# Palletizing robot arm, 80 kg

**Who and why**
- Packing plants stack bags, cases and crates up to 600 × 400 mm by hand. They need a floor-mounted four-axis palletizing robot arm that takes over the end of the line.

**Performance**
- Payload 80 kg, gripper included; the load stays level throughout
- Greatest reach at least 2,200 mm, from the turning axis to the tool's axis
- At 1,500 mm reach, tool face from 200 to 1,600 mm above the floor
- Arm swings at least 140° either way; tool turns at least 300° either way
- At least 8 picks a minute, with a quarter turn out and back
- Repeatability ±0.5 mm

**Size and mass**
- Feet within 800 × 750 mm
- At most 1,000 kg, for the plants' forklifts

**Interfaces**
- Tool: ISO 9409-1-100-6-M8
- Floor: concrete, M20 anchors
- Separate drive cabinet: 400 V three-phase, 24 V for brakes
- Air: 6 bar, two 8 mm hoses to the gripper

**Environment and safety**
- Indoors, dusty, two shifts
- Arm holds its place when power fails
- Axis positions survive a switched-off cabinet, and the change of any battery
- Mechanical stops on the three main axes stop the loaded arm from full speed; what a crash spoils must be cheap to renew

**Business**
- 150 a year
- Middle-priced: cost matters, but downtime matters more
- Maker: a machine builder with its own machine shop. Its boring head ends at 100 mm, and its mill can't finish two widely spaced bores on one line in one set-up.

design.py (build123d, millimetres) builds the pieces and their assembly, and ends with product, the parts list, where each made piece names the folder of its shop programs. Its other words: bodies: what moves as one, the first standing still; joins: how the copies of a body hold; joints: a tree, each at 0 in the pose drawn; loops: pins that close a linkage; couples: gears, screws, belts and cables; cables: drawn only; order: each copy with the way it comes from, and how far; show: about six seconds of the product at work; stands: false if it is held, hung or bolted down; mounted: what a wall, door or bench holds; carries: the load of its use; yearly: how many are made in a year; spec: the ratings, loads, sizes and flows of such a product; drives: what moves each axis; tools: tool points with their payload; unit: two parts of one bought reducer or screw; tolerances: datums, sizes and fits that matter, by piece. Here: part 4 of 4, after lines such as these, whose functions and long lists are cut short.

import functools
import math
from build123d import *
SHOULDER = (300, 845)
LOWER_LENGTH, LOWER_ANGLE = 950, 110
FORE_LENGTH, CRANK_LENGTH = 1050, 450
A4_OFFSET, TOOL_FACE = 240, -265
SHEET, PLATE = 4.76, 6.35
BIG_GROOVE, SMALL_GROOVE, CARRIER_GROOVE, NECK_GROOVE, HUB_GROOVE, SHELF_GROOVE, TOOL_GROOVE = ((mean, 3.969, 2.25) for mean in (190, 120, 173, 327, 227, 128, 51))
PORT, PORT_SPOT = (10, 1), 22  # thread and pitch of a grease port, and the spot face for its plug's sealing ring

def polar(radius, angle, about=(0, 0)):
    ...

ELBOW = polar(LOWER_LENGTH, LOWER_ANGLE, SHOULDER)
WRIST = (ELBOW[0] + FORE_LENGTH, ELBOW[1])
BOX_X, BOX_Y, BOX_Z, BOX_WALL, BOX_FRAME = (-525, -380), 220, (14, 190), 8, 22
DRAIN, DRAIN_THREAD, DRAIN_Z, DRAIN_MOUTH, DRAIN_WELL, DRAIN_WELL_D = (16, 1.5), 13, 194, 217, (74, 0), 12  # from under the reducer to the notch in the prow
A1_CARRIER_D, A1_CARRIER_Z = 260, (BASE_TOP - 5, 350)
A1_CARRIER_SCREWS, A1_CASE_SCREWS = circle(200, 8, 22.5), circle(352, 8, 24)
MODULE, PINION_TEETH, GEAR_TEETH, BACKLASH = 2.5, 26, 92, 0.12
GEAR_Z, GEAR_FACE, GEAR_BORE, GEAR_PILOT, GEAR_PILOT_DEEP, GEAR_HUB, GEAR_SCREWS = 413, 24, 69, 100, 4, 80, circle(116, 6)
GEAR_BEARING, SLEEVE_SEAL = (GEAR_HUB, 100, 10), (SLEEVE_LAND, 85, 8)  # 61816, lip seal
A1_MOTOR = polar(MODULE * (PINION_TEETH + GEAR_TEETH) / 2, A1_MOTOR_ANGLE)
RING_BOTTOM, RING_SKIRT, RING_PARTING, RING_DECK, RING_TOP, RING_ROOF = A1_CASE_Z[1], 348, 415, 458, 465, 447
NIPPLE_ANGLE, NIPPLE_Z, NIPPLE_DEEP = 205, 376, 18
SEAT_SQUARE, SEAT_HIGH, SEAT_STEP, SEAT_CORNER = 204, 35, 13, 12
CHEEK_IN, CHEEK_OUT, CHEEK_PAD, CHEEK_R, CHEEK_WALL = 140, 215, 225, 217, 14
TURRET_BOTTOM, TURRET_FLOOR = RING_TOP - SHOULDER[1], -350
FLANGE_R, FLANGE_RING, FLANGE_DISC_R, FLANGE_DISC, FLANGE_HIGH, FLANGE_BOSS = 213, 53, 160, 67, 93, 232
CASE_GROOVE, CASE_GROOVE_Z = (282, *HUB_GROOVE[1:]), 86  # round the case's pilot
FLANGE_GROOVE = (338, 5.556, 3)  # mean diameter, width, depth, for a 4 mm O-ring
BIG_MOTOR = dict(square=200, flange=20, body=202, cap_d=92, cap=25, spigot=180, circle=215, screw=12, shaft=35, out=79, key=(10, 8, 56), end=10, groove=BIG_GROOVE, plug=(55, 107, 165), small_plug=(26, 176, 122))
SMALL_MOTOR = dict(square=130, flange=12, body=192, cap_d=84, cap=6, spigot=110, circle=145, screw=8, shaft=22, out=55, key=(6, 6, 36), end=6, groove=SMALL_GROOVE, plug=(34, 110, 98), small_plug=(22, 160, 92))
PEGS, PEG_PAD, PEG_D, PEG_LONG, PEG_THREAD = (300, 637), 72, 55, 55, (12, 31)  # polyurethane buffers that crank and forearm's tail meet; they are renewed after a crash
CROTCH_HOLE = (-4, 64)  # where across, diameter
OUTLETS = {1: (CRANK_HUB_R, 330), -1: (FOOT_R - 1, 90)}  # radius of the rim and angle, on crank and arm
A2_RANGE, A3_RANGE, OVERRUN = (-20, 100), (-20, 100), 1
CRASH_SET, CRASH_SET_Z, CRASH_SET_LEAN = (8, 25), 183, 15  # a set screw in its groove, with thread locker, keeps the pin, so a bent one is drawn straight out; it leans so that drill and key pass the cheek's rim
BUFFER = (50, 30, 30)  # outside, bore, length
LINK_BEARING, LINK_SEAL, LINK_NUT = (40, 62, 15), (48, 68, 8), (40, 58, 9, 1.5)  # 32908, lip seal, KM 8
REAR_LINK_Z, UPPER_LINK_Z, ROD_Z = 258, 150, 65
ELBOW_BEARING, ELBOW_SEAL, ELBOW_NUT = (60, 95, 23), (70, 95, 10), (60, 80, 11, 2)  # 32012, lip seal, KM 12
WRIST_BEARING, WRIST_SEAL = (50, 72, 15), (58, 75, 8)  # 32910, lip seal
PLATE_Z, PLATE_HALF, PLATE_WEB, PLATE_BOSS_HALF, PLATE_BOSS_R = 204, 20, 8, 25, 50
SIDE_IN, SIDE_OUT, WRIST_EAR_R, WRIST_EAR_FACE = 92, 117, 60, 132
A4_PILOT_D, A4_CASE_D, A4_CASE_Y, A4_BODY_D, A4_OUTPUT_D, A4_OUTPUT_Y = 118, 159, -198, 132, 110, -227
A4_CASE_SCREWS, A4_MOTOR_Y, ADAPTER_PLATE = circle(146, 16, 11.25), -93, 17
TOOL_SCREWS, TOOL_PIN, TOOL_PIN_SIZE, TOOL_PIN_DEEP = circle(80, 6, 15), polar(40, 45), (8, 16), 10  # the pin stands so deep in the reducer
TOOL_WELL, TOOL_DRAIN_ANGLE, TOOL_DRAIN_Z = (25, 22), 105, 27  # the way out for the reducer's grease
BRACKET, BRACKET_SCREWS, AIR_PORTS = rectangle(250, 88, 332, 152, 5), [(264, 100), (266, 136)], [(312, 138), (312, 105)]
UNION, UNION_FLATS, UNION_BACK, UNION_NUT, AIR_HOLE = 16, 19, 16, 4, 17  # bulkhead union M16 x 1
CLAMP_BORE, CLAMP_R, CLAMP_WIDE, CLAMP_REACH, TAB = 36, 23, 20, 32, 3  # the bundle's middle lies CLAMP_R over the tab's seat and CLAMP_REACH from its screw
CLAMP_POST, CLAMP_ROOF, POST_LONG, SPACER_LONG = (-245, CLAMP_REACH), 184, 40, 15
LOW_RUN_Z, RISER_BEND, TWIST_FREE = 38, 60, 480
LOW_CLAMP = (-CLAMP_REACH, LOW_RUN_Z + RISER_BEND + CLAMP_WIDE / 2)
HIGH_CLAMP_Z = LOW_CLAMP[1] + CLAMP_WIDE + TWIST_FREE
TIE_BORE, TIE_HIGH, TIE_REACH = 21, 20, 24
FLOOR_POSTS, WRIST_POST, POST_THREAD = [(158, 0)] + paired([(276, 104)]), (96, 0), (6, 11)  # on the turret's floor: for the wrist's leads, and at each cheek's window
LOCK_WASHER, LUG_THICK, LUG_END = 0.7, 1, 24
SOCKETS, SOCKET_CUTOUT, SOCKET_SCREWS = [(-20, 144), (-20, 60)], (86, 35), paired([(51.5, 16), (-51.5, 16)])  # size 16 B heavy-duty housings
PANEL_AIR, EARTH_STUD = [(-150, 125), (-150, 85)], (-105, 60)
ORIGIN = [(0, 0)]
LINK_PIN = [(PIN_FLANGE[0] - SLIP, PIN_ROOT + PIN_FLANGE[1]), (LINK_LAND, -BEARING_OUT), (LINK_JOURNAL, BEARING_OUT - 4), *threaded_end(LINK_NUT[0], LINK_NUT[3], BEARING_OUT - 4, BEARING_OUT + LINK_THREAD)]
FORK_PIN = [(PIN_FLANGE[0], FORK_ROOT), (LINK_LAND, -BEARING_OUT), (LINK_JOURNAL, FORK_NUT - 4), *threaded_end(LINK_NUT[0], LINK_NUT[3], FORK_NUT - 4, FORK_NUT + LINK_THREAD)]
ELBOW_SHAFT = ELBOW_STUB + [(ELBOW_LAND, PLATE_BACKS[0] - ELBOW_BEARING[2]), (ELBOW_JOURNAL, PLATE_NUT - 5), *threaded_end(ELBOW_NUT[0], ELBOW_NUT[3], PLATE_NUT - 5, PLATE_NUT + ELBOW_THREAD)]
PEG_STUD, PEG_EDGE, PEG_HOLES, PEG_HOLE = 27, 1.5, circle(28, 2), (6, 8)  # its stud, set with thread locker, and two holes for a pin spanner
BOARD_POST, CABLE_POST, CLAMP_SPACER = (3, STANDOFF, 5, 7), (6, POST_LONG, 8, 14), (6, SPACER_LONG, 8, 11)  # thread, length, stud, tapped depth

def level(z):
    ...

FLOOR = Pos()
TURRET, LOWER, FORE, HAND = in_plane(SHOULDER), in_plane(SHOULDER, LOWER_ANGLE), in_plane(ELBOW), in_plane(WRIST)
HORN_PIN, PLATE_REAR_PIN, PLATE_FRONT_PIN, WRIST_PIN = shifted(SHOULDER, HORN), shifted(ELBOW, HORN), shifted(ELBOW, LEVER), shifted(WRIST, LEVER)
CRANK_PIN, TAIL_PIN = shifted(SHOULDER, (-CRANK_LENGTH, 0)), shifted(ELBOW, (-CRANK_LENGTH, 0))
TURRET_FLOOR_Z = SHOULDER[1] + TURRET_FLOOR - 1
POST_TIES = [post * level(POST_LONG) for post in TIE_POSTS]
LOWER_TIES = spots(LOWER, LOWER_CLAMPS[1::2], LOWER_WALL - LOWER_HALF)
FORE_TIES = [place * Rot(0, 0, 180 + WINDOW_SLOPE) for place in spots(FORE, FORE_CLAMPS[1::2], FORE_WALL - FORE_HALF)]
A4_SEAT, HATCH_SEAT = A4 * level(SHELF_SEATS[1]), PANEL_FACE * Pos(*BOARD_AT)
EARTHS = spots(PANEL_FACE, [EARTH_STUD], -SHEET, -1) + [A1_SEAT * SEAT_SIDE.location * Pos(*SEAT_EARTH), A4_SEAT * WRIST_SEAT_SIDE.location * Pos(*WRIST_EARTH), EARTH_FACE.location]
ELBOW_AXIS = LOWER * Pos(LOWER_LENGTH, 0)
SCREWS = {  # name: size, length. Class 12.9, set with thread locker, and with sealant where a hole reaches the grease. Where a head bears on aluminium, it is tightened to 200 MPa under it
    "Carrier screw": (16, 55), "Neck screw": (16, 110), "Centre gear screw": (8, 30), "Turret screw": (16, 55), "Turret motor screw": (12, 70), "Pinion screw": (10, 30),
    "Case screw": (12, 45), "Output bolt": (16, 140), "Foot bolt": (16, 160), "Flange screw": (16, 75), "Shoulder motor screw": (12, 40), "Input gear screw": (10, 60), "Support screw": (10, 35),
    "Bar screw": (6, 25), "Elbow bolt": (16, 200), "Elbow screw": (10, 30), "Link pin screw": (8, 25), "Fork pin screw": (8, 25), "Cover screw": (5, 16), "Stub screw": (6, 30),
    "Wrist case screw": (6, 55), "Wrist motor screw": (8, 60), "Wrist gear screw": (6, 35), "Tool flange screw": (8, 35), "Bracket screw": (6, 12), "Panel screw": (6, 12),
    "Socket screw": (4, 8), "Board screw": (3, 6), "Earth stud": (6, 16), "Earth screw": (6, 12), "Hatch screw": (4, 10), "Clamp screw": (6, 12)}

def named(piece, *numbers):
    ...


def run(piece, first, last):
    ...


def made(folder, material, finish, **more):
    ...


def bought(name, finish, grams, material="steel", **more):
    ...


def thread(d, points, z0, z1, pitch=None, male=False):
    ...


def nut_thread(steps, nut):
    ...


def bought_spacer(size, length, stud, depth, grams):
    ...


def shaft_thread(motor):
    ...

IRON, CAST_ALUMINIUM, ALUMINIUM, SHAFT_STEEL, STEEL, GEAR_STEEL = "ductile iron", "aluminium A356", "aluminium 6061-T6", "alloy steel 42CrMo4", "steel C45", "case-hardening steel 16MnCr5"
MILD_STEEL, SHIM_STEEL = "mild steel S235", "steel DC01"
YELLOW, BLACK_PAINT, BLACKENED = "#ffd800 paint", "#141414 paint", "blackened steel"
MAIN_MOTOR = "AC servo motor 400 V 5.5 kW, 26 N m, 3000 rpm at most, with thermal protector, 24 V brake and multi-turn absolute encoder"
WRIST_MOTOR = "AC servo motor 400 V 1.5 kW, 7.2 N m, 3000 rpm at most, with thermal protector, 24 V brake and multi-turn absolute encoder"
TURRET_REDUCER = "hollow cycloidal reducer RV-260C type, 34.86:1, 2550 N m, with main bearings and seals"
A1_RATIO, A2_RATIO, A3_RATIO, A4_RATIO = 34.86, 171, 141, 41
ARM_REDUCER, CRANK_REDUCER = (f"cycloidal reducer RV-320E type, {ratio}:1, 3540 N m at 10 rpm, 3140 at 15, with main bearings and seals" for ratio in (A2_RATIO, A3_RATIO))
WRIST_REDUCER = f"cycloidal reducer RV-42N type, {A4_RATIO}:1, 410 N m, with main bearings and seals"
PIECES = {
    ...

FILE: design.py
    "Lower arm": made("lower_arm", CAST_ALUMINIUM, YELLOW), "Push rod": made("push_rod", IRON, YELLOW), "Forearm": made("forearm", CAST_ALUMINIUM, YELLOW),
    "Shoulder flange": made("shoulder_flange", CAST_ALUMINIUM, YELLOW), "Elbow plate": made("elbow_plate", CAST_ALUMINIUM, YELLOW), "Rear link": made("rear_link", CAST_ALUMINIUM, YELLOW),
    "Upper link": made("upper_link", CAST_ALUMINIUM, YELLOW), "Wrist housing": made("wrist_housing", CAST_ALUMINIUM, YELLOW),
    "Turret motor seat": made("turret_motor_seat", ALUMINIUM, YELLOW), "Wrist motor seat": made("wrist_motor_seat", ALUMINIUM, YELLOW), "Plate cover": made("plate_cover", ALUMINIUM, YELLOW),
    "Link cap": made("link_cap", ALUMINIUM, BLACK_PAINT), "Pivot cap": made("pivot_cap", ALUMINIUM, BLACK_PAINT), "Elbow cap": made("elbow_cap", ALUMINIUM, BLACK_PAINT),
    "Link pin": made("link_pin", SHAFT_STEEL, BLACKENED, threads=nut_thread(LINK_PIN, LINK_NUT)), "Fork pin": made("fork_pin", SHAFT_STEEL, BLACKENED, threads=nut_thread(FORK_PIN, LINK_NUT)),
    "Fork spacer": made("fork_spacer", SHAFT_STEEL, BLACKENED), "Elbow shaft": made("elbow_shaft", SHAFT_STEEL, BLACKENED, threads=nut_thread(ELBOW_SHAFT, ELBOW_NUT)),
    "Elbow stub": made("elbow_stub", SHAFT_STEEL, BLACKENED), "Wrist stub": made("wrist_stub", SHAFT_STEEL, BLACKENED), "Support shaft": made("support_shaft", SHAFT_STEEL, BLACKENED),
    "Cable sleeve": made("cable_sleeve", STEEL, BLACKENED), "End washer": made("end_washer", MILD_STEEL, BLACKENED),
    "Tool flange": made("tool_flange", STEEL, BLACKENED), "Centre gear": made("centre_gear", GEAR_STEEL, "steel"), "Pinion": made("pinion", GEAR_STEEL, "steel"),
    "Turret peg": made("turret_peg", MILD_STEEL, YELLOW, threads=thread(20, ORIGIN, -PEG_STUD, -5, male=True)),
    "Stop pin": made("stop_pin", MILD_STEEL, BLACKENED), "Clamp bar": made("clamp_bar", ALUMINIUM, BLACK_PAINT),
    "Connector panel": made("connector_panel", MILD_STEEL, YELLOW), "Battery hatch": made("battery_hatch", MILD_STEEL, YELLOW), "Air bracket": made("air_bracket", MILD_STEEL, BLACK_PAINT),
    "Elbow shim": made("elbow_shim", SHIM_STEEL, BLACKENED), "Wrist shim": made("wrist_shim", SHIM_STEEL, BLACKENED), "Backup board": made("backup_board", "FR4", "green plastic"),
    "Main motor": bought(MAIN_MOTOR, BLACK_PAINT, 15000), "Main motor shaft": bought(MAIN_MOTOR, "steel", 6000, threads=shaft_thread(BIG_MOTOR)),
    "Wrist motor": bought(WRIST_MOTOR, BLACK_PAINT, 6000), "Wrist motor shaft": bought(WRIST_MOTOR, "steel", 2000, threads=shaft_thread(SMALL_MOTOR)),
    "Turret reducer case": bought(TURRET_REDUCER, YELLOW, 30000),  # like the wrist's and the plugs, it is bought bare and painted with the robot
    "Turret reducer carrier": bought(TURRET_REDUCER, "steel", 34000, threads=thread(16, A1_CARRIER_SCREWS, A1_CARRIER_Z[0], A1_CARRIER_Z[0] + 32)),
    "Turret reducer input": bought(TURRET_REDUCER, "steel", 4000, threads=thread(8, GEAR_SCREWS, GEAR_Z, GEAR_Z - 16)),
    **{f"{place} reducer {part}": bought(name, "steel", grams) for place, name in (("Arm", ARM_REDUCER), ("Crank", CRANK_REDUCER)) for part, grams in (("case", 14000), ("output", 29300), ("input", 1000))},
    "Wrist reducer case": bought(WRIST_REDUCER, YELLOW, 2800), "Wrist reducer input": bought(WRIST_REDUCER, "steel", 300),
    "Wrist reducer output": bought(WRIST_REDUCER, "steel", 3500, threads=thread(8, TOOL_SCREWS, A4_OUTPUT_Y, A4_OUTPUT_Y + 18)),
    **{f"{place} {ring}": bought(f"tapered roller bearing {code}", "steel", grams * share)
       for place, code, grams in (("Link", "32908, 40 x 62 x 15", 160), ("Elbow", "32012, 60 x 95 x 23", 590), ("Wrist", "32910, 50 x 72 x 15", 190)) for ring, share in (("cup", 0.35), ("cone", 0.65))},
    **{f"{place} bearing {ring}": bought(f"ball bearing {code}", "steel", grams / 2)
       for place, code, grams in (("Gear", "61816, 80 x 100 x 10", 150), ("Support", "6211-2RS C3, 55 x 100 x 21", 610)) for ring in ("inner", "outer")},
    **{f"{place} seal": bought("lip seal DIN 3760 NBR {} x {} x {}".format(*size), "black rubber", 25, "rubber NBR")
       for place, size in (("Link", LINK_SEAL), ("Elbow", ELBOW_SEAL), ("Wrist", WRIST_SEAL), ("Sleeve", SLEEVE_SEAL))},
    "Link nut": bought("shaft nut DIN 981 KM 8, M40 x 1.5", "steel", 85, threads=thread(LINK_NUT[0], ORIGIN, 0, LINK_NUT[2], LINK_NUT[3])),
    "Elbow nut": bought("shaft nut DIN 981 KM 12, M60 x 2", "steel", 170, threads=thread(ELBOW_NUT[0], ORIGIN, 0, ELBOW_NUT[2], ELBOW_NUT[3])),
    "Link lock washer": bought("lock washer DIN 5406 MB 8", "steel", 12), "Elbow lock washer": bought("lock washer DIN 5406 MB 12", "steel", 25),
    **{f"{place} O-ring": bought(f"O-ring {size[0] - cord} x {cord} NBR", "black rubber", grams, "rubber NBR")
       for place, size, cord, grams in (("Flange", FLANGE_GROOVE, 4, 16), ("Motor", BIG_GROOVE, 3, 5), ("Seat", SMALL_GROOVE, 3, 3), ("Carrier", CARRIER_GROOVE, 3, 5), ("Neck", NECK_GROOVE, 3, 9),
                                        ("Hub", HUB_GROOVE, 3, 6), ("Case", CASE_GROOVE, 3, 8), ("Shelf", SHELF_GROOVE, 3, 3), ("Tool", TOOL_GROOVE, 3, 1))},
    "Stop screw": {"bought": "ISO4026 M{}x{}".format(*CRASH_SET), "finish": BLACKENED},
    "Buffer": bought("polyurethane bush {} x {} x {}, 90 Shore A".format(*BUFFER), "black rubber", 45, "TPU"),
    "Arm peg": bought(f"stop buffer {PEG_D} x {PEG_LONG}, polyurethane 90 Shore A, on a steel plate with stud M{PEG_THREAD[0]}", "#ffd800 plastic", 220, "TPU", threads=thread(PEG_THREAD[0], ORIGIN, 0, -PEG_STUD, male=True)),
    "Support circlip": bought("circlip DIN 471 55 x 2", BLACKENED, 11, "spring steel", flexible=True),
    "Grease plug": bought("screw plug DIN 908 M10 x 1 with sealing ring", YELLOW, 8, threads=thread(PORT[0], ORIGIN, 0, -7, PORT[1], True)),
    **{name: bought(f"taper plug DIN 906 M{size} x {pitch}", finish, grams, threads=thread(size, ORIGIN, 0, -8, pitch, True))
       for name, (size, pitch), finish, grams in (("Drain plug", DRAIN, YELLOW, 10), ("Outlet plug", PORT, YELLOW, 4), ("Wrist drain plug", PORT, BLACKENED, 4))},
    **{name: bought(f"grease nipple DIN 71412 A M{size} x {pitch}", YELLOW, grams, threads=thread(size, ORIGIN, 0, -5.5, pitch, True))
       for name, (size, pitch), grams in (("Grease nipple", PORT, 6), ("Wrist nipple", (6, 1), 3))},
    "Grease screw": {"bought": "ISO7380 M6x6", "finish": "stainless steel"}, "Dowel": {"bought": "ISO2338 12x40"}, "Tool pin": {"bought": "ISO2338 8x16"},
    "Standoff": bought_spacer(*BOARD_POST, 2), "Clamp post": bought_spacer(*CABLE_POST, 28), "Clamp spacer": bought_spacer(*CLAMP_SPACER, 10),
    "Cable clamp": bought("rubber-lined cable clamp DIN 3016, 36 x 20", "black rubber", 45), "Cable tie": bought("cable tie 7.6 wide on a screw-down mount for M6", "black plastic", 5, "nylon"),
    "Earth lock washer": bought("serrated lock washer DIN 6798 A 6.4", "zinc steel", 0.4), "Earth lug": bought("ring terminal DIN 46234 6 - 6", "nickel", 2, "copper"), "Earth nut": {"bought": "ISO4032 M6"},
    "Air fitting": bought("push-in bulkhead union for 8 mm hose, M16 x 1", "nickel", 28, "brass", threads=thread(UNION, ORIGIN, 0, -UNION_BACK, 1, True)),
    "Union nut": bought("lock nut M16 x 1 for a bulkhead union", "nickel", 4, "brass", threads=thread(UNION, ORIGIN, 0, UNION_NUT, 1)),
    "Power socket": bought("heavy-duty connector 16 B, bulkhead housing with two levers and insert for 4 motors and brakes, 500 V 40 A", "grey paint", 300, "aluminium"),
    "Signal socket": bought("heavy-duty connector 16 B, bulkhead housing with two levers and 40-pole insert, 250 V 10 A", "grey paint", 280, "aluminium"),
    **{name: {"bought": f"ISO4762 M{size}x{length}", "finish": BLACKENED} for name, (size, length) in SCREWS.items()},
}


def pivot_parts(k):
    """What stays with the pin of link pivot k (1 to 4) or fork pivot k (5, 6)."""
    own = [f"Link pin-{k}", *run("Link pin screw", 6 * k - 5, 6 * k)] if k < 5 else [f"Fork pin-{k - 4}", f"Fork spacer-{k - 4}", f"Pivot cap-{k - 4}", *run("Fork pin screw", 6 * k - 29, 6 * k - 24)]
    return own + named("Link cone", 2 * k - 1, 2 * k) + [f"Link lock washer-{k}", f"Link nut-{k}"]


def eye_seals(k):
    return named("Link seal", k) if k < 5 else named("Link seal", 2 * k - 5, 2 * k - 4)


def eye_parts(k):
    """What stays with the link's eye there."""
    return named("Link cup", 2 * k - 1, 2 * k) + eye_seals(k) + ([f"Link cap-{k}", *named("Grease screw", 2 * k - 1, 2 * k)] if k < 5 else [])


def earth_parts(k):
    """The bonding point on the turret (2), the wrist (3) or the base (4)."""
    return [f"Earth lock washer-{k}", f"Earth lug-{k}", f"Earth screw-{k - 1}"]


BODIES = {
    "frame": ["Base-1"],
    "turret": ["Turret ring-1", "Turret reducer case-1", *run("Neck screw", 1, 8), "Gear bearing outer-1", "Sleeve seal-1", "Turret peg-1", *named("Dowel", 1, 2, 6), "Turret-1", *run("Turret screw", 1, 8),
               "Turret motor seat-1", *run("Main motor", 1, 3), *run("Turret motor screw", 1, 4), "Arm reducer case-1", "Crank reducer case-1", *run("Case screw", 1, 32), *run("Shoulder flange", 1, 2),
               *run("Flange O-ring", 1, 2), *run("Flange screw", 1, 32), *run("Shoulder motor screw", 1, 8), *run("Grease plug", 1, 7), "Grease nipple-1", *pivot_parts(1),
               "Clamp bar-1", *run("Bar screw", 1, 2), "Cable clamp-2", *run("Clamp post", 2, 4), *run("Cable tie", 6, 8), *named("Clamp screw", 2, 8, 9, 10), *run("Stop pin", 1, 2), *run("Stop screw", 1, 2), *run("Buffer", 1, 2),
               *run("Motor O-ring", 1, 3), "Seat O-ring-1", "Neck O-ring-1", *run("Case O-ring", 1, 2), *earth_parts(2)],
    "centre gear": ["Centre gear-1", "Turret reducer input-1", *run("Centre gear screw", 1, 6), "Gear bearing inner-1"],
    "A1 rotor": ["Main motor shaft-3", "Pinion-1", "End washer-1", "Pinion screw-1"],
    "A2 rotor": ["Main motor shaft-2", "Arm reducer input-1", "Input gear screw-2"],
    "A3 rotor": ["Main motor shaft-1", "Crank reducer input-1", "Input gear screw-1"],
    "lower arm": ["Lower arm-1", "Arm reducer output-1", "Dowel-4", *run("Foot bolt", 1, 6), "Hub O-ring-2", *run("Arm peg", 1, 2), "Support shaft-1", *run("Support screw", 1, 6),
                  "Support bearing inner-1", "Support circlip-1", "Outlet plug-2", "Elbow shaft-1", "Elbow stub-1", "Elbow bolt-1", *run("Elbow screw", 1, 16), *run("Elbow shim", 1, 2), *run("Elbow cone", 1, 4), "Elbow lock washer-1", "Elbow nut-1",
                  *run("Cable tie", 1, 2), *run("Clamp screw", 3, 4)],
    "crank": ["Crank-1", "Crank reducer output-1", "Dowel-3", *run("Output bolt", 1, 6), "Hub O-ring-1", "Support bearing outer-1", "Outlet plug-1", *pivot_parts(5)],
    "push rod": ["Push rod-1", *eye_parts(5), *eye_parts(6)],
    "forearm": ["Forearm-1", *run("Elbow cup", 1, 2), *run("Elbow seal", 1, 2), *run("Wrist cup", 1, 2), *run("Wrist seal", 1, 2), *pivot_parts(6), *run("Cable tie", 3, 5), *run("Clamp screw", 5, 7)],
    "elbow plate": ["Elbow plate-1", *run("Elbow cup", 3, 4), "Elbow seal-3", "Plate cover-1", *run("Cover screw", 1, 12), "Elbow cap-1", *pivot_parts(2), *pivot_parts(3)],
    "rear link": ["Rear link-1", *eye_parts(1), *eye_parts(2)],
    "upper link": ["Upper link-1", *eye_parts(3), *eye_parts(4)],
    "wrist": ["Wrist housing-1", *run("Wrist stub", 1, 2), *run("Stub screw", 1, 12), *run("Wrist cone", 1, 2), *run("Pivot cap", 3, 4), "Air bracket-1", *run("Bracket screw", 1, 2), *run("Air fitting", 3, 4),
              "Wrist motor seat-1", "Wrist motor-1", *run("Wrist motor screw", 1, 4), "Wrist reducer case-1", *run("Wrist case screw", 1, 16), *pivot_parts(4),
              *run("Wrist shim", 1, 2), *run("Union nut", 3, 4), *run("Seat O-ring", 2, 3), "Shelf O-ring-1", "Wrist nipple-1", "Clamp post-5", "Cable tie-9", "Clamp screw-11", *earth_parts(3)],
    "A4 rotor": ["Wrist motor shaft-1", "Wrist reducer input-1", "Wrist gear screw-1"],
    "tool flange": ["Tool flange-1", "Wrist reducer output-1", *run("Tool flange screw", 1, 6), "Tool pin-1", "Tool O-ring-1", "Wrist drain plug-1"],
}
EYE_OF = {1: "Rear link-1", 2: "Rear link-1", 3: "Upper link-1", 4: "Upper link-1", 5: "Push rod-1", 6: "Push rod-1"}
PRESSED = {  # dowels and lip seals stand at their nominal size; the oversize that they are sold with holds them
    "Base-1": ["Cable sleeve-1"], "Turret ring-1": ["Sleeve seal-1", *run("Dowel", 1, 2)], "Centre gear-1": ["Gear bearing inner-1"],
    "Crank reducer output-1": ["Dowel-3"], "Arm reducer output-1": ["Dowel-4"], "Turret reducer carrier-1": ["Dowel-5"], "Turret reducer case-1": ["Dowel-6"], "Wrist reducer output-1": ["Tool pin-1"],
    "Support shaft-1": ["Support bearing inner-1"], "Crank-1": ["Pivot cap-1"], "Stop pin-1": ["Buffer-1"], "Stop pin-2": ["Buffer-2"],
    "Forearm-1": [*run("Elbow cup", 1, 2), *run("Elbow seal", 1, 2), *run("Wrist cup", 1, 2), *run("Wrist seal", 1, 2), "Pivot cap-2"],
    "Elbow plate-1": [*run("Elbow cup", 3, 4), "Elbow seal-3"], "Plate cover-1": ["Elbow cap-1"], "Wrist housing-1": run("Pivot cap", 3, 4),
    **{link: [copy for k in EYE_OF if EYE_OF[k] == link for copy in eye_parts(k) if "screw" not in copy] for link in EYE_OF.values()},
}

NEAR, FAR, UP, DOWN, AHEAD, BEHIND = [0, -1, 0], [0, 1, 0], [0, 0, 1], [0, 0, -1], [1, 0, 0], [-1, 0, 0]
ALONG_ARM, BACK_OF_ARM, OVER_STOP, ARM_OUTLET, CRANK_OUTLET = ([x, 0, z] for x, z in (polar(1, angle) for angle in (LOWER_ANGLE, LOWER_ANGLE + 90, 70, LOWER_ANGLE + OUTLETS[-1][1], OUTLETS[1][1])))


def world(point, z=0):
    return [point[0], -z, point[1]]


def hinge(name, on, moves, at, axis=FAR, **more):
    return {"name": name, "type": "hinge", "on": on, "moves": moves, "at": at, "axis": axis, **more}


def put(what, way=None, travel=0):
    return {"put": [what] if isinstance(what, str) else what, **({"from": way, "travel": travel} if way else {})}


def group(name, steps, way=None, travel=0):
    """Built on the bench, then put in as one."""
    return [{"group": name, "steps": steps}, put("@" + name, way, travel)]


def bearing(place, k):
    return [f"{place} cup-{k}", f"{place} cone-{k}"]


def fitted_link(first, second):
    """A link with the bearings and seals of its two eyes."""
    steps = [put(EYE_OF[first])]
    for k in (first, second):
        nut_side, other = (FAR, NEAR) if k == 3 else (NEAR, FAR)
        steps += [put(bearing("Link", 2 * k - 1), nut_side, 40), put(bearing("Link", 2 * k), other, 40), put(eye_seals(k)[-1], other, 20)] + [put(eye_seals(k)[0], nut_side, 20)] * (k > 4)
    return steps


def tie_on_post(k, way):
    """The k-th tie that stands on a post."""
    return [put(f"Clamp post-{k + 1}", way, 15), put(f"Cable tie-{k + 5}", way, 15), put(f"Clamp screw-{k + 7}", way, 35)]


def link_pin(k):
    way = FAR if k == 3 else NEAR
    return [put(f"Link pin-{k}", way, 30), put(run("Link pin screw", 6 * k - 5, 6 * k), way, 70)]


def link_closed(k):
    way = FAR if k == 3 else NEAR
    return [put(f"Link lock washer-{k}", way, 14), put(f"Link nut-{k}", way, 14), put(f"Link cap-{k}", way, 14), put(named("Grease screw", 2 * k - 1, 2 * k), way, 10)]


def fork_pinned(k):
    j = k - 4
    return [put(f"Fork pin-{j}", FAR, 130), put(run("Fork pin screw", 6 * j - 5, 6 * j), FAR, 30), put(f"Fork spacer-{j}", NEAR, 60),
            put(f"Link lock washer-{k}", NEAR, 25), put(f"Link nut-{k}", NEAR, 25), put(f"Pivot cap-{j}", NEAR, 15)]


def shoulder_drive(k, way):
    """The reducer meets its hub by the pilot alone. It is turned until a dowel hole stands over the hub's slot, and the dowel goes in through it, in sight."""
    reducer, bolt, back = ("Crank reducer", "Arm reducer")[k - 1], ("Output bolt", "Foot bolt")[k - 1], [-v for v in way]
    return [*group(f"reducer {k}", [put([f"{reducer} case-1", f"{reducer} output-1"]), put(f"Case O-ring-{k}", back, 95)], way, 130),
            put(run("Case screw", 16 * k - 15, 16 * k), way, 60), put(f"Dowel-{k + 2}", way, 155), put(run(bolt, 1, 6), way, 180),
            *group(f"flange {k}", [put(f"Shoulder flange-{k}"), put(f"Flange O-ring-{k}", back, 10), put(named("Grease plug", 2 * k - 1, 2 * k), way, 15)], way, 60),
            put(run("Flange screw", 16 * k - 15, 16 * k), way, 90), put(f"Motor O-ring-{k}", way, 10),
            *group(f"shoulder motor {k}", [put([f"Main motor-{k}", f"Main motor shaft-{k}"]), put(f"{reducer} input-1", back, 80), put(f"Input gear screw-{k}", back, 70)], way, 150),
            put(run("Shoulder motor screw", 4 * k - 3, 4 * k), way, 230)]


# The harness is drawn in before the panel goes on. Clamps and ties are closed round it then, and a lock washer's tooth is bent once its nut is set; here they go in as finished
ORDER = [
    *group("axis 1", [
        *group("ring", [put("Turret ring-1"), put("Neck O-ring-1", DOWN, 10), put(run("Dowel", 1, 2), UP, 30), put(run("Grease plug", 5, 7), UP, 15),
                        put("Grease nipple-1", [*polar(1, NIPPLE_ANGLE), 0], 15), put("Turret peg-1", DOWN, 100)]),
        *group("turret reducer", [put(["Turret reducer case-1", "Turret reducer carrier-1", "Turret reducer input-1"]), put("Centre gear-1", UP, 20), put(run("Centre gear screw", 1, 6), UP, 45),
                                  put(["Gear bearing outer-1", "Gear bearing inner-1"], UP, 15)], DOWN, 130),
        put("Dowel-6", DOWN, 115), put(run("Neck screw", 1, 8), DOWN, 120), put("Dowel-5", DOWN, 30),
        *group("base", [put("Base-1"), put("Cable sleeve-1", UP, 40), put("Carrier O-ring-1", UP, 270), put("Drain plug-1", AHEAD, 110), put("Grease nipple-2", UP, 15),
                        put("Clamp post-1", DOWN, 15), put("Cable clamp-1", DOWN, 150), put("Clamp screw-1", DOWN, 90),
                        put("Clamp spacer-1", NEAR, 15), put("Cable clamp-3", DOWN, 110), put("Clamp screw-12", NEAR, 20), *(put(copy, DOWN, 15) for copy in earth_parts(4))], DOWN, 270),
        put(run("Carrier screw", 1, 8), DOWN, 200)]),
    put("Sleeve seal-1", UP, 20),
    *group("turret", [put("Turret-1"), *(step for k, side, way in ((1, 1, FAR), (2, -1, NEAR)) for step in (put(f"Stop pin-{k}", way, 90), put(f"Stop screw-{k}", [*polar(1, 180 - side * CRASH_SET_LEAN), 0], 30), put(f"Buffer-{k}", way, 35)))], UP, 30),
    put(run("Turret screw", 1, 8), UP, 70), *(step for k in (1, 2, 3) for step in tie_on_post(k, UP)),
    *group("motor seat", [put("Turret motor seat-1"), put("Seat O-ring-1", DOWN, 15), put("Motor O-ring-3", UP, 10), *(put(copy, NEAR, 15) for copy in ["Clamp bar-1", *earth_parts(2)]),
                          put(run("Bar screw", 1, 2), NEAR, 30), put("Cable clamp-2", NEAR, 15), put("Clamp screw-2", NEAR, 20)], UP, 40),
    *group("turret motor", [put(["Main motor-3", "Main motor shaft-3"]), put("Pinion-1", DOWN, 85), put("End washer-1", DOWN, 10), put("Pinion screw-1", DOWN, 30)], UP, 110),
    put(run("Turret motor screw", 1, 4), UP, 260),
    *group("arm and crank", [
        put("Lower arm-1"), put("Hub O-ring-2", FAR, 15), put(run("Arm peg", 1, 2), BACK_OF_ARM, 30), put("Support shaft-1", NEAR, 30), put(run("Support screw", 1, 6), NEAR, 70),
        put(run("Cable tie", 1, 2), NEAR, 210), put(run("Clamp screw", 3, 4), NEAR, 220),
        put(["Support bearing outer-1", "Support bearing inner-1"], NEAR, 35), put("Support circlip-1", NEAR, 12), put("Outlet plug-2", ARM_OUTLET, 15),
        *group("crank", [put("Crank-1"), put("Hub O-ring-1", NEAR, 15), put("Outlet plug-1", CRANK_OUTLET, 15)], NEAR, 140)], OVER_STOP, 480),
    *shoulder_drive(2, FAR), *shoulder_drive(1, NEAR),
    *group("forearm", [put("Forearm-1"), put(run("Cable tie", 3, 5), NEAR, 170), put(run("Clamp screw", 5, 7), NEAR, 180),
                       *(step for place in ("Elbow", "Wrist") for k, way in ((1, NEAR), (2, FAR)) for step in (put(bearing(place, k), way, 50), put(f"{place} seal-{k}", way, 25)))], ALONG_ARM, 220),
    put("Elbow shim-1", NEAR, 10), put("Elbow shaft-1", NEAR, 80), put(run("Elbow screw", 1, 8), NEAR, 170), put("Elbow shim-2", FAR, 10), put("Elbow stub-1", FAR, 160),
    put("Elbow bolt-1", FAR, 210), put(run("Elbow screw", 9, 16), FAR, 45),
    *group("push rod", fitted_link(5, 6), BEHIND, 200), *fork_pinned(5), *fork_pinned(6),
    *group("wrist", [
        put("Wrist housing-1"), *group("air bracket", [put("Air bracket-1"), put(run("Air fitting", 3, 4), NEAR, 25), put(run("Union nut", 3, 4), FAR, 20)], FAR, 30),
        put(run("Bracket screw", 1, 2), FAR, 20), *link_pin(4), *tie_on_post(4, FAR),
        put("Shelf O-ring-1", DOWN, 10), put(["Wrist reducer case-1", "Wrist reducer output-1"], DOWN, 20), put(run("Wrist case screw", 1, 16), DOWN, 65),
        put("Tool pin-1", DOWN, 20), *group("tool flange", [put("Tool flange-1"), put("Tool O-ring-1", UP, 15), put("Wrist drain plug-1", [*polar(1, TOOL_DRAIN_ANGLE), 0], 15)], DOWN, 15),
        put(run("Tool flange screw", 1, 6), DOWN, 55),
        *group("wrist motor seat", [put("Wrist motor seat-1"), put("Seat O-ring-2", UP, 10), put("Seat O-ring-3", DOWN, 15), *(put(copy, FAR, 15) for copy in ["Wrist nipple-1", *earth_parts(3)])], UP, 15),
        *group("wrist motor", [put(["Wrist motor-1", "Wrist motor shaft-1"]), put("Wrist reducer input-1", DOWN, 55), put("Wrist gear screw-1", DOWN, 40)], UP, 100),
        put(run("Wrist motor screw", 1, 4), UP, 250)], AHEAD, 140),
    put("Wrist shim-1", NEAR, 25), put("Wrist stub-1", NEAR, 80), put(run("Stub screw", 1, 6), NEAR, 45), put("Pivot cap-3", NEAR, 15),
    put("Wrist shim-2", FAR, 25), put("Wrist stub-2", FAR, 80), put(run("Stub screw", 7, 12), FAR, 45), put("Pivot cap-4", FAR, 15),
    *group("plate and upper link", [
        put("Elbow plate-1"), put(bearing("Elbow", 3), FAR, 45), put("Elbow seal-3", FAR, 20), put(bearing("Elbow", 4), NEAR, 40), *link_pin(2), *link_pin(3),
        *group("upper link", fitted_link(3, 4), FAR, 70), *link_closed(3)], NEAR, 160),
    *link_closed(4), put("Elbow lock washer-1", NEAR, 20), put("Elbow nut-1", NEAR, 20), put("Plate cover-1", NEAR, 20), put(run("Cover screw", 1, 12), NEAR, 45), put("Elbow cap-1", NEAR, 15),
    *link_pin(1), *group("rear link", fitted_link(1, 2), NEAR, 70), *link_closed(1), *link_closed(2),
    *group("panel", [put("Connector panel-1"), put(["Power socket-1", "Signal socket-1"], BEHIND, 25), put(run("Socket screw", 1, 8), BEHIND, 35),
                     put(run("Air fitting", 1, 2), BEHIND, 25), put(run("Union nut", 1, 2), AHEAD, 20),
                     put("Earth stud-1", BEHIND, 20), *(put(f"Earth {part}-1", AHEAD, 15) for part in ("lock washer", "lug", "nut"))], BEHIND, 40),
    put(run("Panel screw", 1, 8), BEHIND, 20),
    *group("hatch", [put("Battery hatch-1"), put(run("Standoff", 1, 4), AHEAD, 15), put("Backup board-1", AHEAD, 10), put(run("Board screw", 1, 4), AHEAD, 12)], BEHIND, 45),
    put(run("Hatch screw", 1, 4), BEHIND, 15),
]

A4_AXIS = [WRIST[0] + A4_OFFSET, 0, WRIST[1] + TOOL_FACE]
POWER_D, WRIST_POWER_D, ENCODER_D, HOSE_D, EARTH_D = 14, 10, 7, 8, 4
SOCKET_BACK, FITTING_BACK, TUNNEL_Z = BOX_X[0] - SHEET + 18, BOX_X[0] - SHEET + UNION_BACK, CLAMP_ROOF - POST_LONG - CLAMP_R
ARM_BEND, BRANCH_Z, FAN_OUT, ARM_LANE_Z = 42, HIGH_CLAMP_Z + CLAMP_WIDE / 2, 115, -30
# Each lead's place in the bundle: the twelve fill the clamps of axis 1, and the wrist's five fill the ties
RISER_LANES = {"A1 power": (-1.5, 10.5), "A2 power": (-9, -1), "A3 power": (0.5, -10.5), "A4 power": (10, 8), "A1 encoder": (-11, 9), "A2 encoder": (1.5, 1), "A3 encoder": (-9.5, -10.5),
               "A4 encoder": (7, -2.5), "hose 1": (11, -8), "hose 2": (13.5, -1), "turret earth": (-15, 5), "wrist earth": (15, 4)}
WRIST_LANES, WRIST_BRANCH = {"A4 power": (0.5, 5), "A4 encoder": (-6.5, 0), "hose 1": (-2, -6), "hose 2": (6, -2.5), "wrist earth": (7.5, 3.5)}, (11.5, 0.5)


def cable(d, route, finish="black rubber"):
    """A cable along corners (body, point, radius); without a radius it is bent at four diameters. Round a corner that belongs to no body it flexes."""
    points = [point for _, point, _ in route]
    ways = [(b - a).normalized() for a, b in zip(points, points[1:])]
    marks = [(route[0][0], points[0], ways[0])]
    for (body, point, radius), u, v in zip(route[1:], ways, ways[1:]):
        reach = (radius or 4 * d) * math.tan(math.radians(u.get_angle(v)) / 2)
        marks += [(body, point - u * reach, u), (body, point + v * reach, v)] if reach > 3 else [(body, point, (u + v).normalized())]
    marks.append((route[-1][0], points[-1], ways[-1]))
    return {"d": d, "finish": finish, "through": [[body, [round(x, 1) for x in point], [round(x, 3) for x in way]] for body, point, way in marks if body]}


def on(body, frame, *points, bend=None):
    return [(body, (frame * Pos(*point)).position, bend) for point in points]


def abreast(line, lane, bend):
    """One lead's corners beside the middle line of a bundle that runs in the arm's plane; lane is (to its right, to the far side)."""
    right, far = lane
    sides = [Vector(FAR).cross(b - a).normalized() for (_, a, _), (_, b, _) in zip(line, line[1:])]
    return [(body, point + (u + v) * (right / (1 + u.dot(v))) + Vector(FAR) * far, None if u == v else bend - math.copysign(1, u.cross(v).Y) * right)
            for (body, point, _), u, v in zip(line, sides[:1] + sides, sides + sides[-1:])]


def through_tie(body, tie, before, after):
    """Straight through a tie, from and to so far along its mount."""
    return on(body, tie, *((TIE_REACH + x, 0, TIE_HIGH) for x in (before, 0, after)))


def riser(lead, start, *past):
    """From the panel through the tunnel and its clamp, down to the low bend and its clamp, and straight up the sleeve of axis 1 to the turret's clamp. Each lead is clamped with 4 mm to spare for its twist."""
    x = CLAMP_POST[0]
    line = on("frame", FLOOR, (x - 60, 0, TUNNEL_Z), (x, 0, TUNNEL_Z), (x + 40, 0, TUNNEL_Z), (x + 130, 0, LOW_RUN_Z), (0, 0, LOW_RUN_Z), (0, 0, LOW_CLAMP[1] + CLAMP_WIDE / 2))
    line += on("turret", FLOOR, (0, 0, HIGH_CLAMP_Z - CLAMP_WIDE / 2), (0, 0, HIGH_CLAMP_Z))
    return on("frame", FLOOR, start, *(past or [(start[0] + 40, *start[1:])])) + abreast(line, RISER_LANES[lead], RISER_BEND)


def to_turret_motor(lead, plug, z):
    """Round the far side of the motor and into its angled plug."""
    d, high, reach = BIG_MOTOR[plug]
    x, y = A1_MOTOR
    lane = RISER_LANES[lead]
    return on("turret", FLOOR, (*lane, z), (68, lane[1] + 8, z + 70), (68, y + 125, z + 70), (x - reach + 16, y + 125, RING_TOP + SEAT_HIGH + high), (x - reach + 16, y + d / 2, RING_TOP + SEAT_HIGH + high))


def to_shoulder_motor(lead, plug, side, top):
    """Over the turret's floor to the tie at the cheek's window, out through it and up to the angled plug."""
    d, high, reach = BIG_MOTOR[plug]
    end, drop, lane = CHEEK_PAD + FLANGE_HIGH + high, -reach + 12, RISER_LANES[lead]
    x, y = FLOOR_POSTS[1][0] - SHOULDER[0] + (TIE_BORE - POWER_D) / 2, TURRET_FLOOR - 1 + POST_LONG + TIE_HIGH
    if plug == "plug":
        inside, last = 0, [(0, drop, side * (end - 90)), (0, drop, side * (end - d / 2))]
    else:
        inside, last = (POWER_D + ENCODER_D) / 2, [(-45, drop - 20, side * 330), (-45, drop, side * end), (-d / 2, drop, side * end)]
    tied = [(x - inside, y, side * z) for z in (60 + inside, FLOOR_POSTS[1][1] + TIE_REACH, 255)]
    return on("turret", FLOOR, (*lane, top), (FAN_OUT, -14 - side * (7 + inside), top), bend=4 * POWER_D - inside) + on("turret", TURRET, *tied, bend=4 * POWER_D - inside) + on("turret", TURRET, *last)


def to_wrist(lead):
    """Through the tie on the turret's floor, into the lower arm's foot, up the arm, through the elbow, along the forearm and out of its nose to the wrist's tie. It crosses the shoulder and the wrist on their axes."""
    z = TURRET_FLOOR_Z + POST_LONG + TIE_HIGH
    top, (x, y) = BRANCH_Z + ARM_BEND + 2, WRIST_BRANCH
    line = on("turret", FLOOR, (x, y, HIGH_CLAMP_Z), (x, y, top), (x + 78, y, top)) + through_tie("turret", POST_TIES[0], -44, 46) + on("turret", TURRET, (-30, -80, ARM_LANE_Z)) + on(None, TURRET, (0, 0, ARM_LANE_Z))
    line += on("lower arm", LOWER, (90, -8, ARM_LANE_Z), (220, -20, -40)) + [corner for tie in LOWER_TIES for corner in through_tie("lower arm", tie, -45, 35)]
    line += on("lower arm", LOWER, (720, CROTCH_HOLE[0], 0), (850, CROTCH_HOLE[0], 0), (LOWER_LENGTH - 10, 60, 0)) + on(None, ELBOW_AXIS, (50, 60, 0)) + on("forearm", FORE, (12, 98, -15))
    line += [corner for tie in FORE_TIES for corner in through_tie("forearm", tie, 40, -30)] + on("forearm", FORE, (940, 16, 0), (FORE_LENGTH - 60, 4, 20))
    return abreast(line + through_tie("wrist", POST_TIES[3], 20, -24), WRIST_LANES[lead], ARM_BEND)[1:]


def to_wrist_motor(lead, plug):
    _, high, reach = SMALL_MOTOR[plug]
    x, y = A4_OFFSET - reach, A4_MOTOR_Y + high
    return to_wrist(lead) + on("wrist", HAND, (x - 20, y, 0), (x, y, 0))


def to_air_port(k):
    x, y = AIR_PORTS[k]
    return to_wrist(f"hose {k + 1}") + on("wrist", HAND, (155 + 10 * k, -10 * k, 46), (155 + 10 * k, y, 46), (x, y, 46), (x, y, SIDE_IN - UNION_BACK), bend=28)


def socket_pin(k, y):
    return SOCKET_BACK, y - SOCKETS[k][0], SOCKETS[k][1]


def earth_pin(z):
    return SOCKET_BACK, 57, SOCKETS[0][1] + z


def into_lug(body, k, straight):
    return on(body, EARTHS[k] * level(LOCK_WASHER), (0, LUG_END + straight, 3.2), (0, LUG_END - 5, 3.2))


# Supply, all from the control cabinet, which holds the four servo drives, the brake outputs and the two-channel stop circuit that cuts the drives and drops the brakes:
#   400 V three-phase, 10 kVA, behind a 25 A breaker: drives A1 to A3 give 13 A (32 A peak), drive A4 gives 4 A (11 A peak), through the power socket (40 A a pole)
#   24 V, 5 A: one brake output for each motor (1.2 A, A4 0.7 A), through the power socket
#   5 V, 0.2 A from each drive: its absolute encoder, through the signal socket; the backup board's 3.6 V cell keeps their count when the cabinet is off
#   air, 6 bar: two hoses from the panel to the wrist, for the gripper
# Each motor is earthed by the fourth core of its own cable, and its thermal protector trips its drive through the encoder cable. Base, connector panel, turret and wrist each have their own earth point and wire from the power socket's earth contact.
# Cables, all of the kind that bears a twist of 360 degrees a metre: motors and brakes A1 to A3, 4 x 4 + 2 x 1 mm2; motor and brake A4, 4 x 1.5 + 2 x 0.5 mm2; encoders, four screened pairs of 0.25 mm2; earth, 6 mm2
CABLES = [
    cable(POWER_D, riser("A1 power", socket_pin(0, 26)) + to_turret_motor("A1 power", "plug", BRANCH_Z + 28)),
    cable(POWER_D, riser("A2 power", socket_pin(0, -6)) + to_shoulder_motor("A2 power", "plug", -1, BRANCH_Z + 72)),
    cable(POWER_D, riser("A3 power", socket_pin(0, -32)) + to_shoulder_motor("A3 power", "plug", 1, BRANCH_Z + 64)),
    cable(WRIST_POWER_D, riser("A4 power", socket_pin(0, 10)) + to_wrist_motor("A4 power", "plug")),
    cable(ENCODER_D, riser("A1 encoder", socket_pin(1, 20)) + to_turret_motor("A1 encoder", "small_plug", BRANCH_Z + 52)),
    cable(ENCODER_D, riser("A2 encoder", socket_pin(1, 5)) + to_shoulder_motor("A2 encoder", "small_plug", -1, BRANCH_Z + 59)),
    cable(ENCODER_D, riser("A3 encoder", socket_pin(1, -30)) + to_shoulder_motor("A3 encoder", "small_plug", 1, BRANCH_Z + 78)),
    cable(ENCODER_D, riser("A4 encoder", socket_pin(1, -10)) + to_wrist_motor("A4 encoder", "small_plug")),
    *(cable(HOSE_D, riser(f"hose {k + 1}", (FITTING_BACK, -y, z), (-455, -y, z), (-425, 50, z), (-370, 45, z)) + to_air_port(k)) for k, (y, z) in enumerate(PANEL_AIR)),
    cable(3, on("frame", HATCH_SEAT, (-32, -16, -16), (-32, -16, -110)) + on("frame", FLOOR, (-420, -50, SOCKETS[1][1] + 8), (-480, -16, SOCKETS[1][1] + 8), (SOCKET_BACK, -16, SOCKETS[1][1] + 8))),
    cable(EARTH_D, on("frame", FLOOR, earth_pin(-8), (-475, *earth_pin(-8)[1:]), (-475, -EARTH_STUD[0], earth_pin(-8)[2])) + into_lug("frame", 0, 18), "green plastic"),
    cable(EARTH_D, on("frame", FLOOR, earth_pin(14), (-475, *earth_pin(14)[1:])) + into_lug("frame", 3, 130), "green plastic"),
    cable(EARTH_D, riser("turret earth", earth_pin(8)) + on("turret", FLOOR, (*RISER_LANES["turret earth"], BRANCH_Z + 16), (-34, 34, BRANCH_Z + 16)) + into_lug("turret", 1, 50), "green plastic"),
    cable(EARTH_D, riser("wrist earth", earth_pin(0)) + to_wrist("wrist earth") + on("wrist", HAND, (110, -45, 0)) + into_lug("wrist", 2, 35), "green plastic"),
]

product = {
    "name": "Four-axis palletizing robot, 80 kg",
    "yearly": 150,
    "pieces": PIECES,
    "bodies": BODIES,
    "joins": [[copy, host, "press"] for host, guests in PRESSED.items() for copy in guests],
    # The ring's upper dowel holes are drilled and reamed through its turret, aligned and bolted on at the bench; the pair is marked, washed and kept together.
    # No reducer is machined or matched to its mate. A dowel that stands in a slot is set in its reducer with retaining compound
    "tolerances": {"together": [["Turret", "Turret ring"]]},
    "joints": [
        hinge("A1", "frame", "turret", [0, 0, 300], UP, range=[-165, 165]),
        # The controller also keeps the two arms 30 to 150 degrees apart, and the pegs cushion them from 27 and 157 on. Each range stands here by itself
        hinge("A2", "turret", "lower arm", world(SHOULDER, -180), range=list(A2_RANGE), after={"A3": 20}),  # 40 back to 80 forward
        hinge("A3", "turret", "crank", world(SHOULDER, 180), range=list(A3_RANGE), after={"A2": 60}),
        hinge("A4", "wrist", "tool flange", A4_AXIS, UP, range=[-360, 360]),
        hinge("elbow", "lower arm", "forearm", world(ELBOW)),
        hinge("crank pin", "crank", "push rod", world(CRANK_PIN, ROD_Z)),
        hinge("plate", "lower arm", "elbow plate", world(ELBOW, PLATE_Z)),
        hinge("horn pin", "turret", "rear link", world(HORN_PIN, REAR_LINK_Z)),
        hinge("plate pin", "elbow plate", "upper link", world(PLATE_FRONT_PIN, UPPER_LINK_Z)),
        hinge("wrist pivot", "forearm", "wrist", world(WRIST)),
        hinge("centre gear", "turret", "centre gear", [0, 0, GEAR_Z], UP),
        hinge("A1 rotor", "turret", "A1 rotor", [*A1_MOTOR, 560], UP),
        hinge("A2 rotor", "turret", "A2 rotor", world(SHOULDER, -400)),
        hinge("A3 rotor", "turret", "A3 rotor", world(SHOULDER, 400)),
        hinge("A4 rotor", "wrist", "A4 rotor", [A4_AXIS[0], 0, WRIST[1]], UP),
    ],
    "loops": [{"between": ["push rod", "forearm"], "at": world(TAIL_PIN, ROD_Z), "axis": FAR}, {"between": ["rear link", "elbow plate"], "at": world(PLATE_REAR_PIN, REAR_LINK_Z), "axis": FAR},
              {"between": ["upper link", "wrist"], "at": world(WRIST_PIN, UPPER_LINK_Z), "axis": FAR}],
    "couples": [
        {"follows": "centre gear", "drive": "A1", "ratio": A1_RATIO, "between": ["Turret reducer input-1", "Turret reducer carrier-1"], "unit": True},
        {"follows": "A1 rotor", "drive": "centre gear", "ratio": -GEAR_TEETH / PINION_TEETH, "between": ["Pinion-1", "Centre gear-1"]},
        {"follows": "A2 rotor", "drive": "A2", "ratio": A2_RATIO, "between": ["Arm reducer input-1", "Arm reducer output-1"], "unit": True},
        {"follows": "A3 rotor", "drive": "A3", "ratio": A3_RATIO, "between": ["Crank reducer input-1", "Crank reducer output-1"], "unit": True},
        {"follows": "A4 rotor", "drive": "A4", "ratio": A4_RATIO, "between": ["Wrist reducer input-1", "Wrist reducer output-1"], "unit": True},
    ],
    "drives": [  # rated: the motor's torque times the ratio, less a fifth for the gearing
        {"joint": "A1", "by": ["Main motor-3", "Main motor shaft-3"], "rated": 2500, "peak": 4000, "speed": 130, "brake": True},
        {"joint": "A2", "by": ["Main motor-2", "Main motor shaft-2"], "rated": 3500, "peak": 5000, "speed": 105, "brake": True},
        {"joint": "A3", "by": ["Main motor-1", "Main motor shaft-1"], "rated": 2900, "peak": 5000, "speed": 125, "brake": True},
        {"joint": "A4", "by": ["Wrist motor-1", "Wrist motor shaft-1"], "rated": 235, "peak": 600, "speed": 315, "brake": True},
    ],
    "tools": [{"on": "Tool flange-1", "at": A4_AXIS, "payload_kg": 80}],
    "carries": [{"on": ["Tool flange-1"], "newtons": 800}],
    "cables": CABLES,
    "order": ORDER,
    "show": [  # pick from the conveyor, lift, swing to the pallet, turn the load, set it down, return
        {"move": {"A2": 55, "A3": 50}, "seconds": 1.2}, {"move": {"A2": 25, "A3": 5}, "seconds": 0.8}, {"move": {"A1": -90, "A4": 90}, "seconds": 1.1},
        {"move": {"A2": 80, "A3": 65}, "seconds": 1}, {"move": {"A2": 25, "A3": 5}, "seconds": 0.9}, {"move": {"A1": 0, "A2": 0, "A3": 0, "A4": 0}, "seconds": 1.2}],
    "stands": False,
    "mounted": ["Base-1"],
    "spec": {"grams": 725000, "mates": [["Tool flange-1", "PCD 100"]]},
}
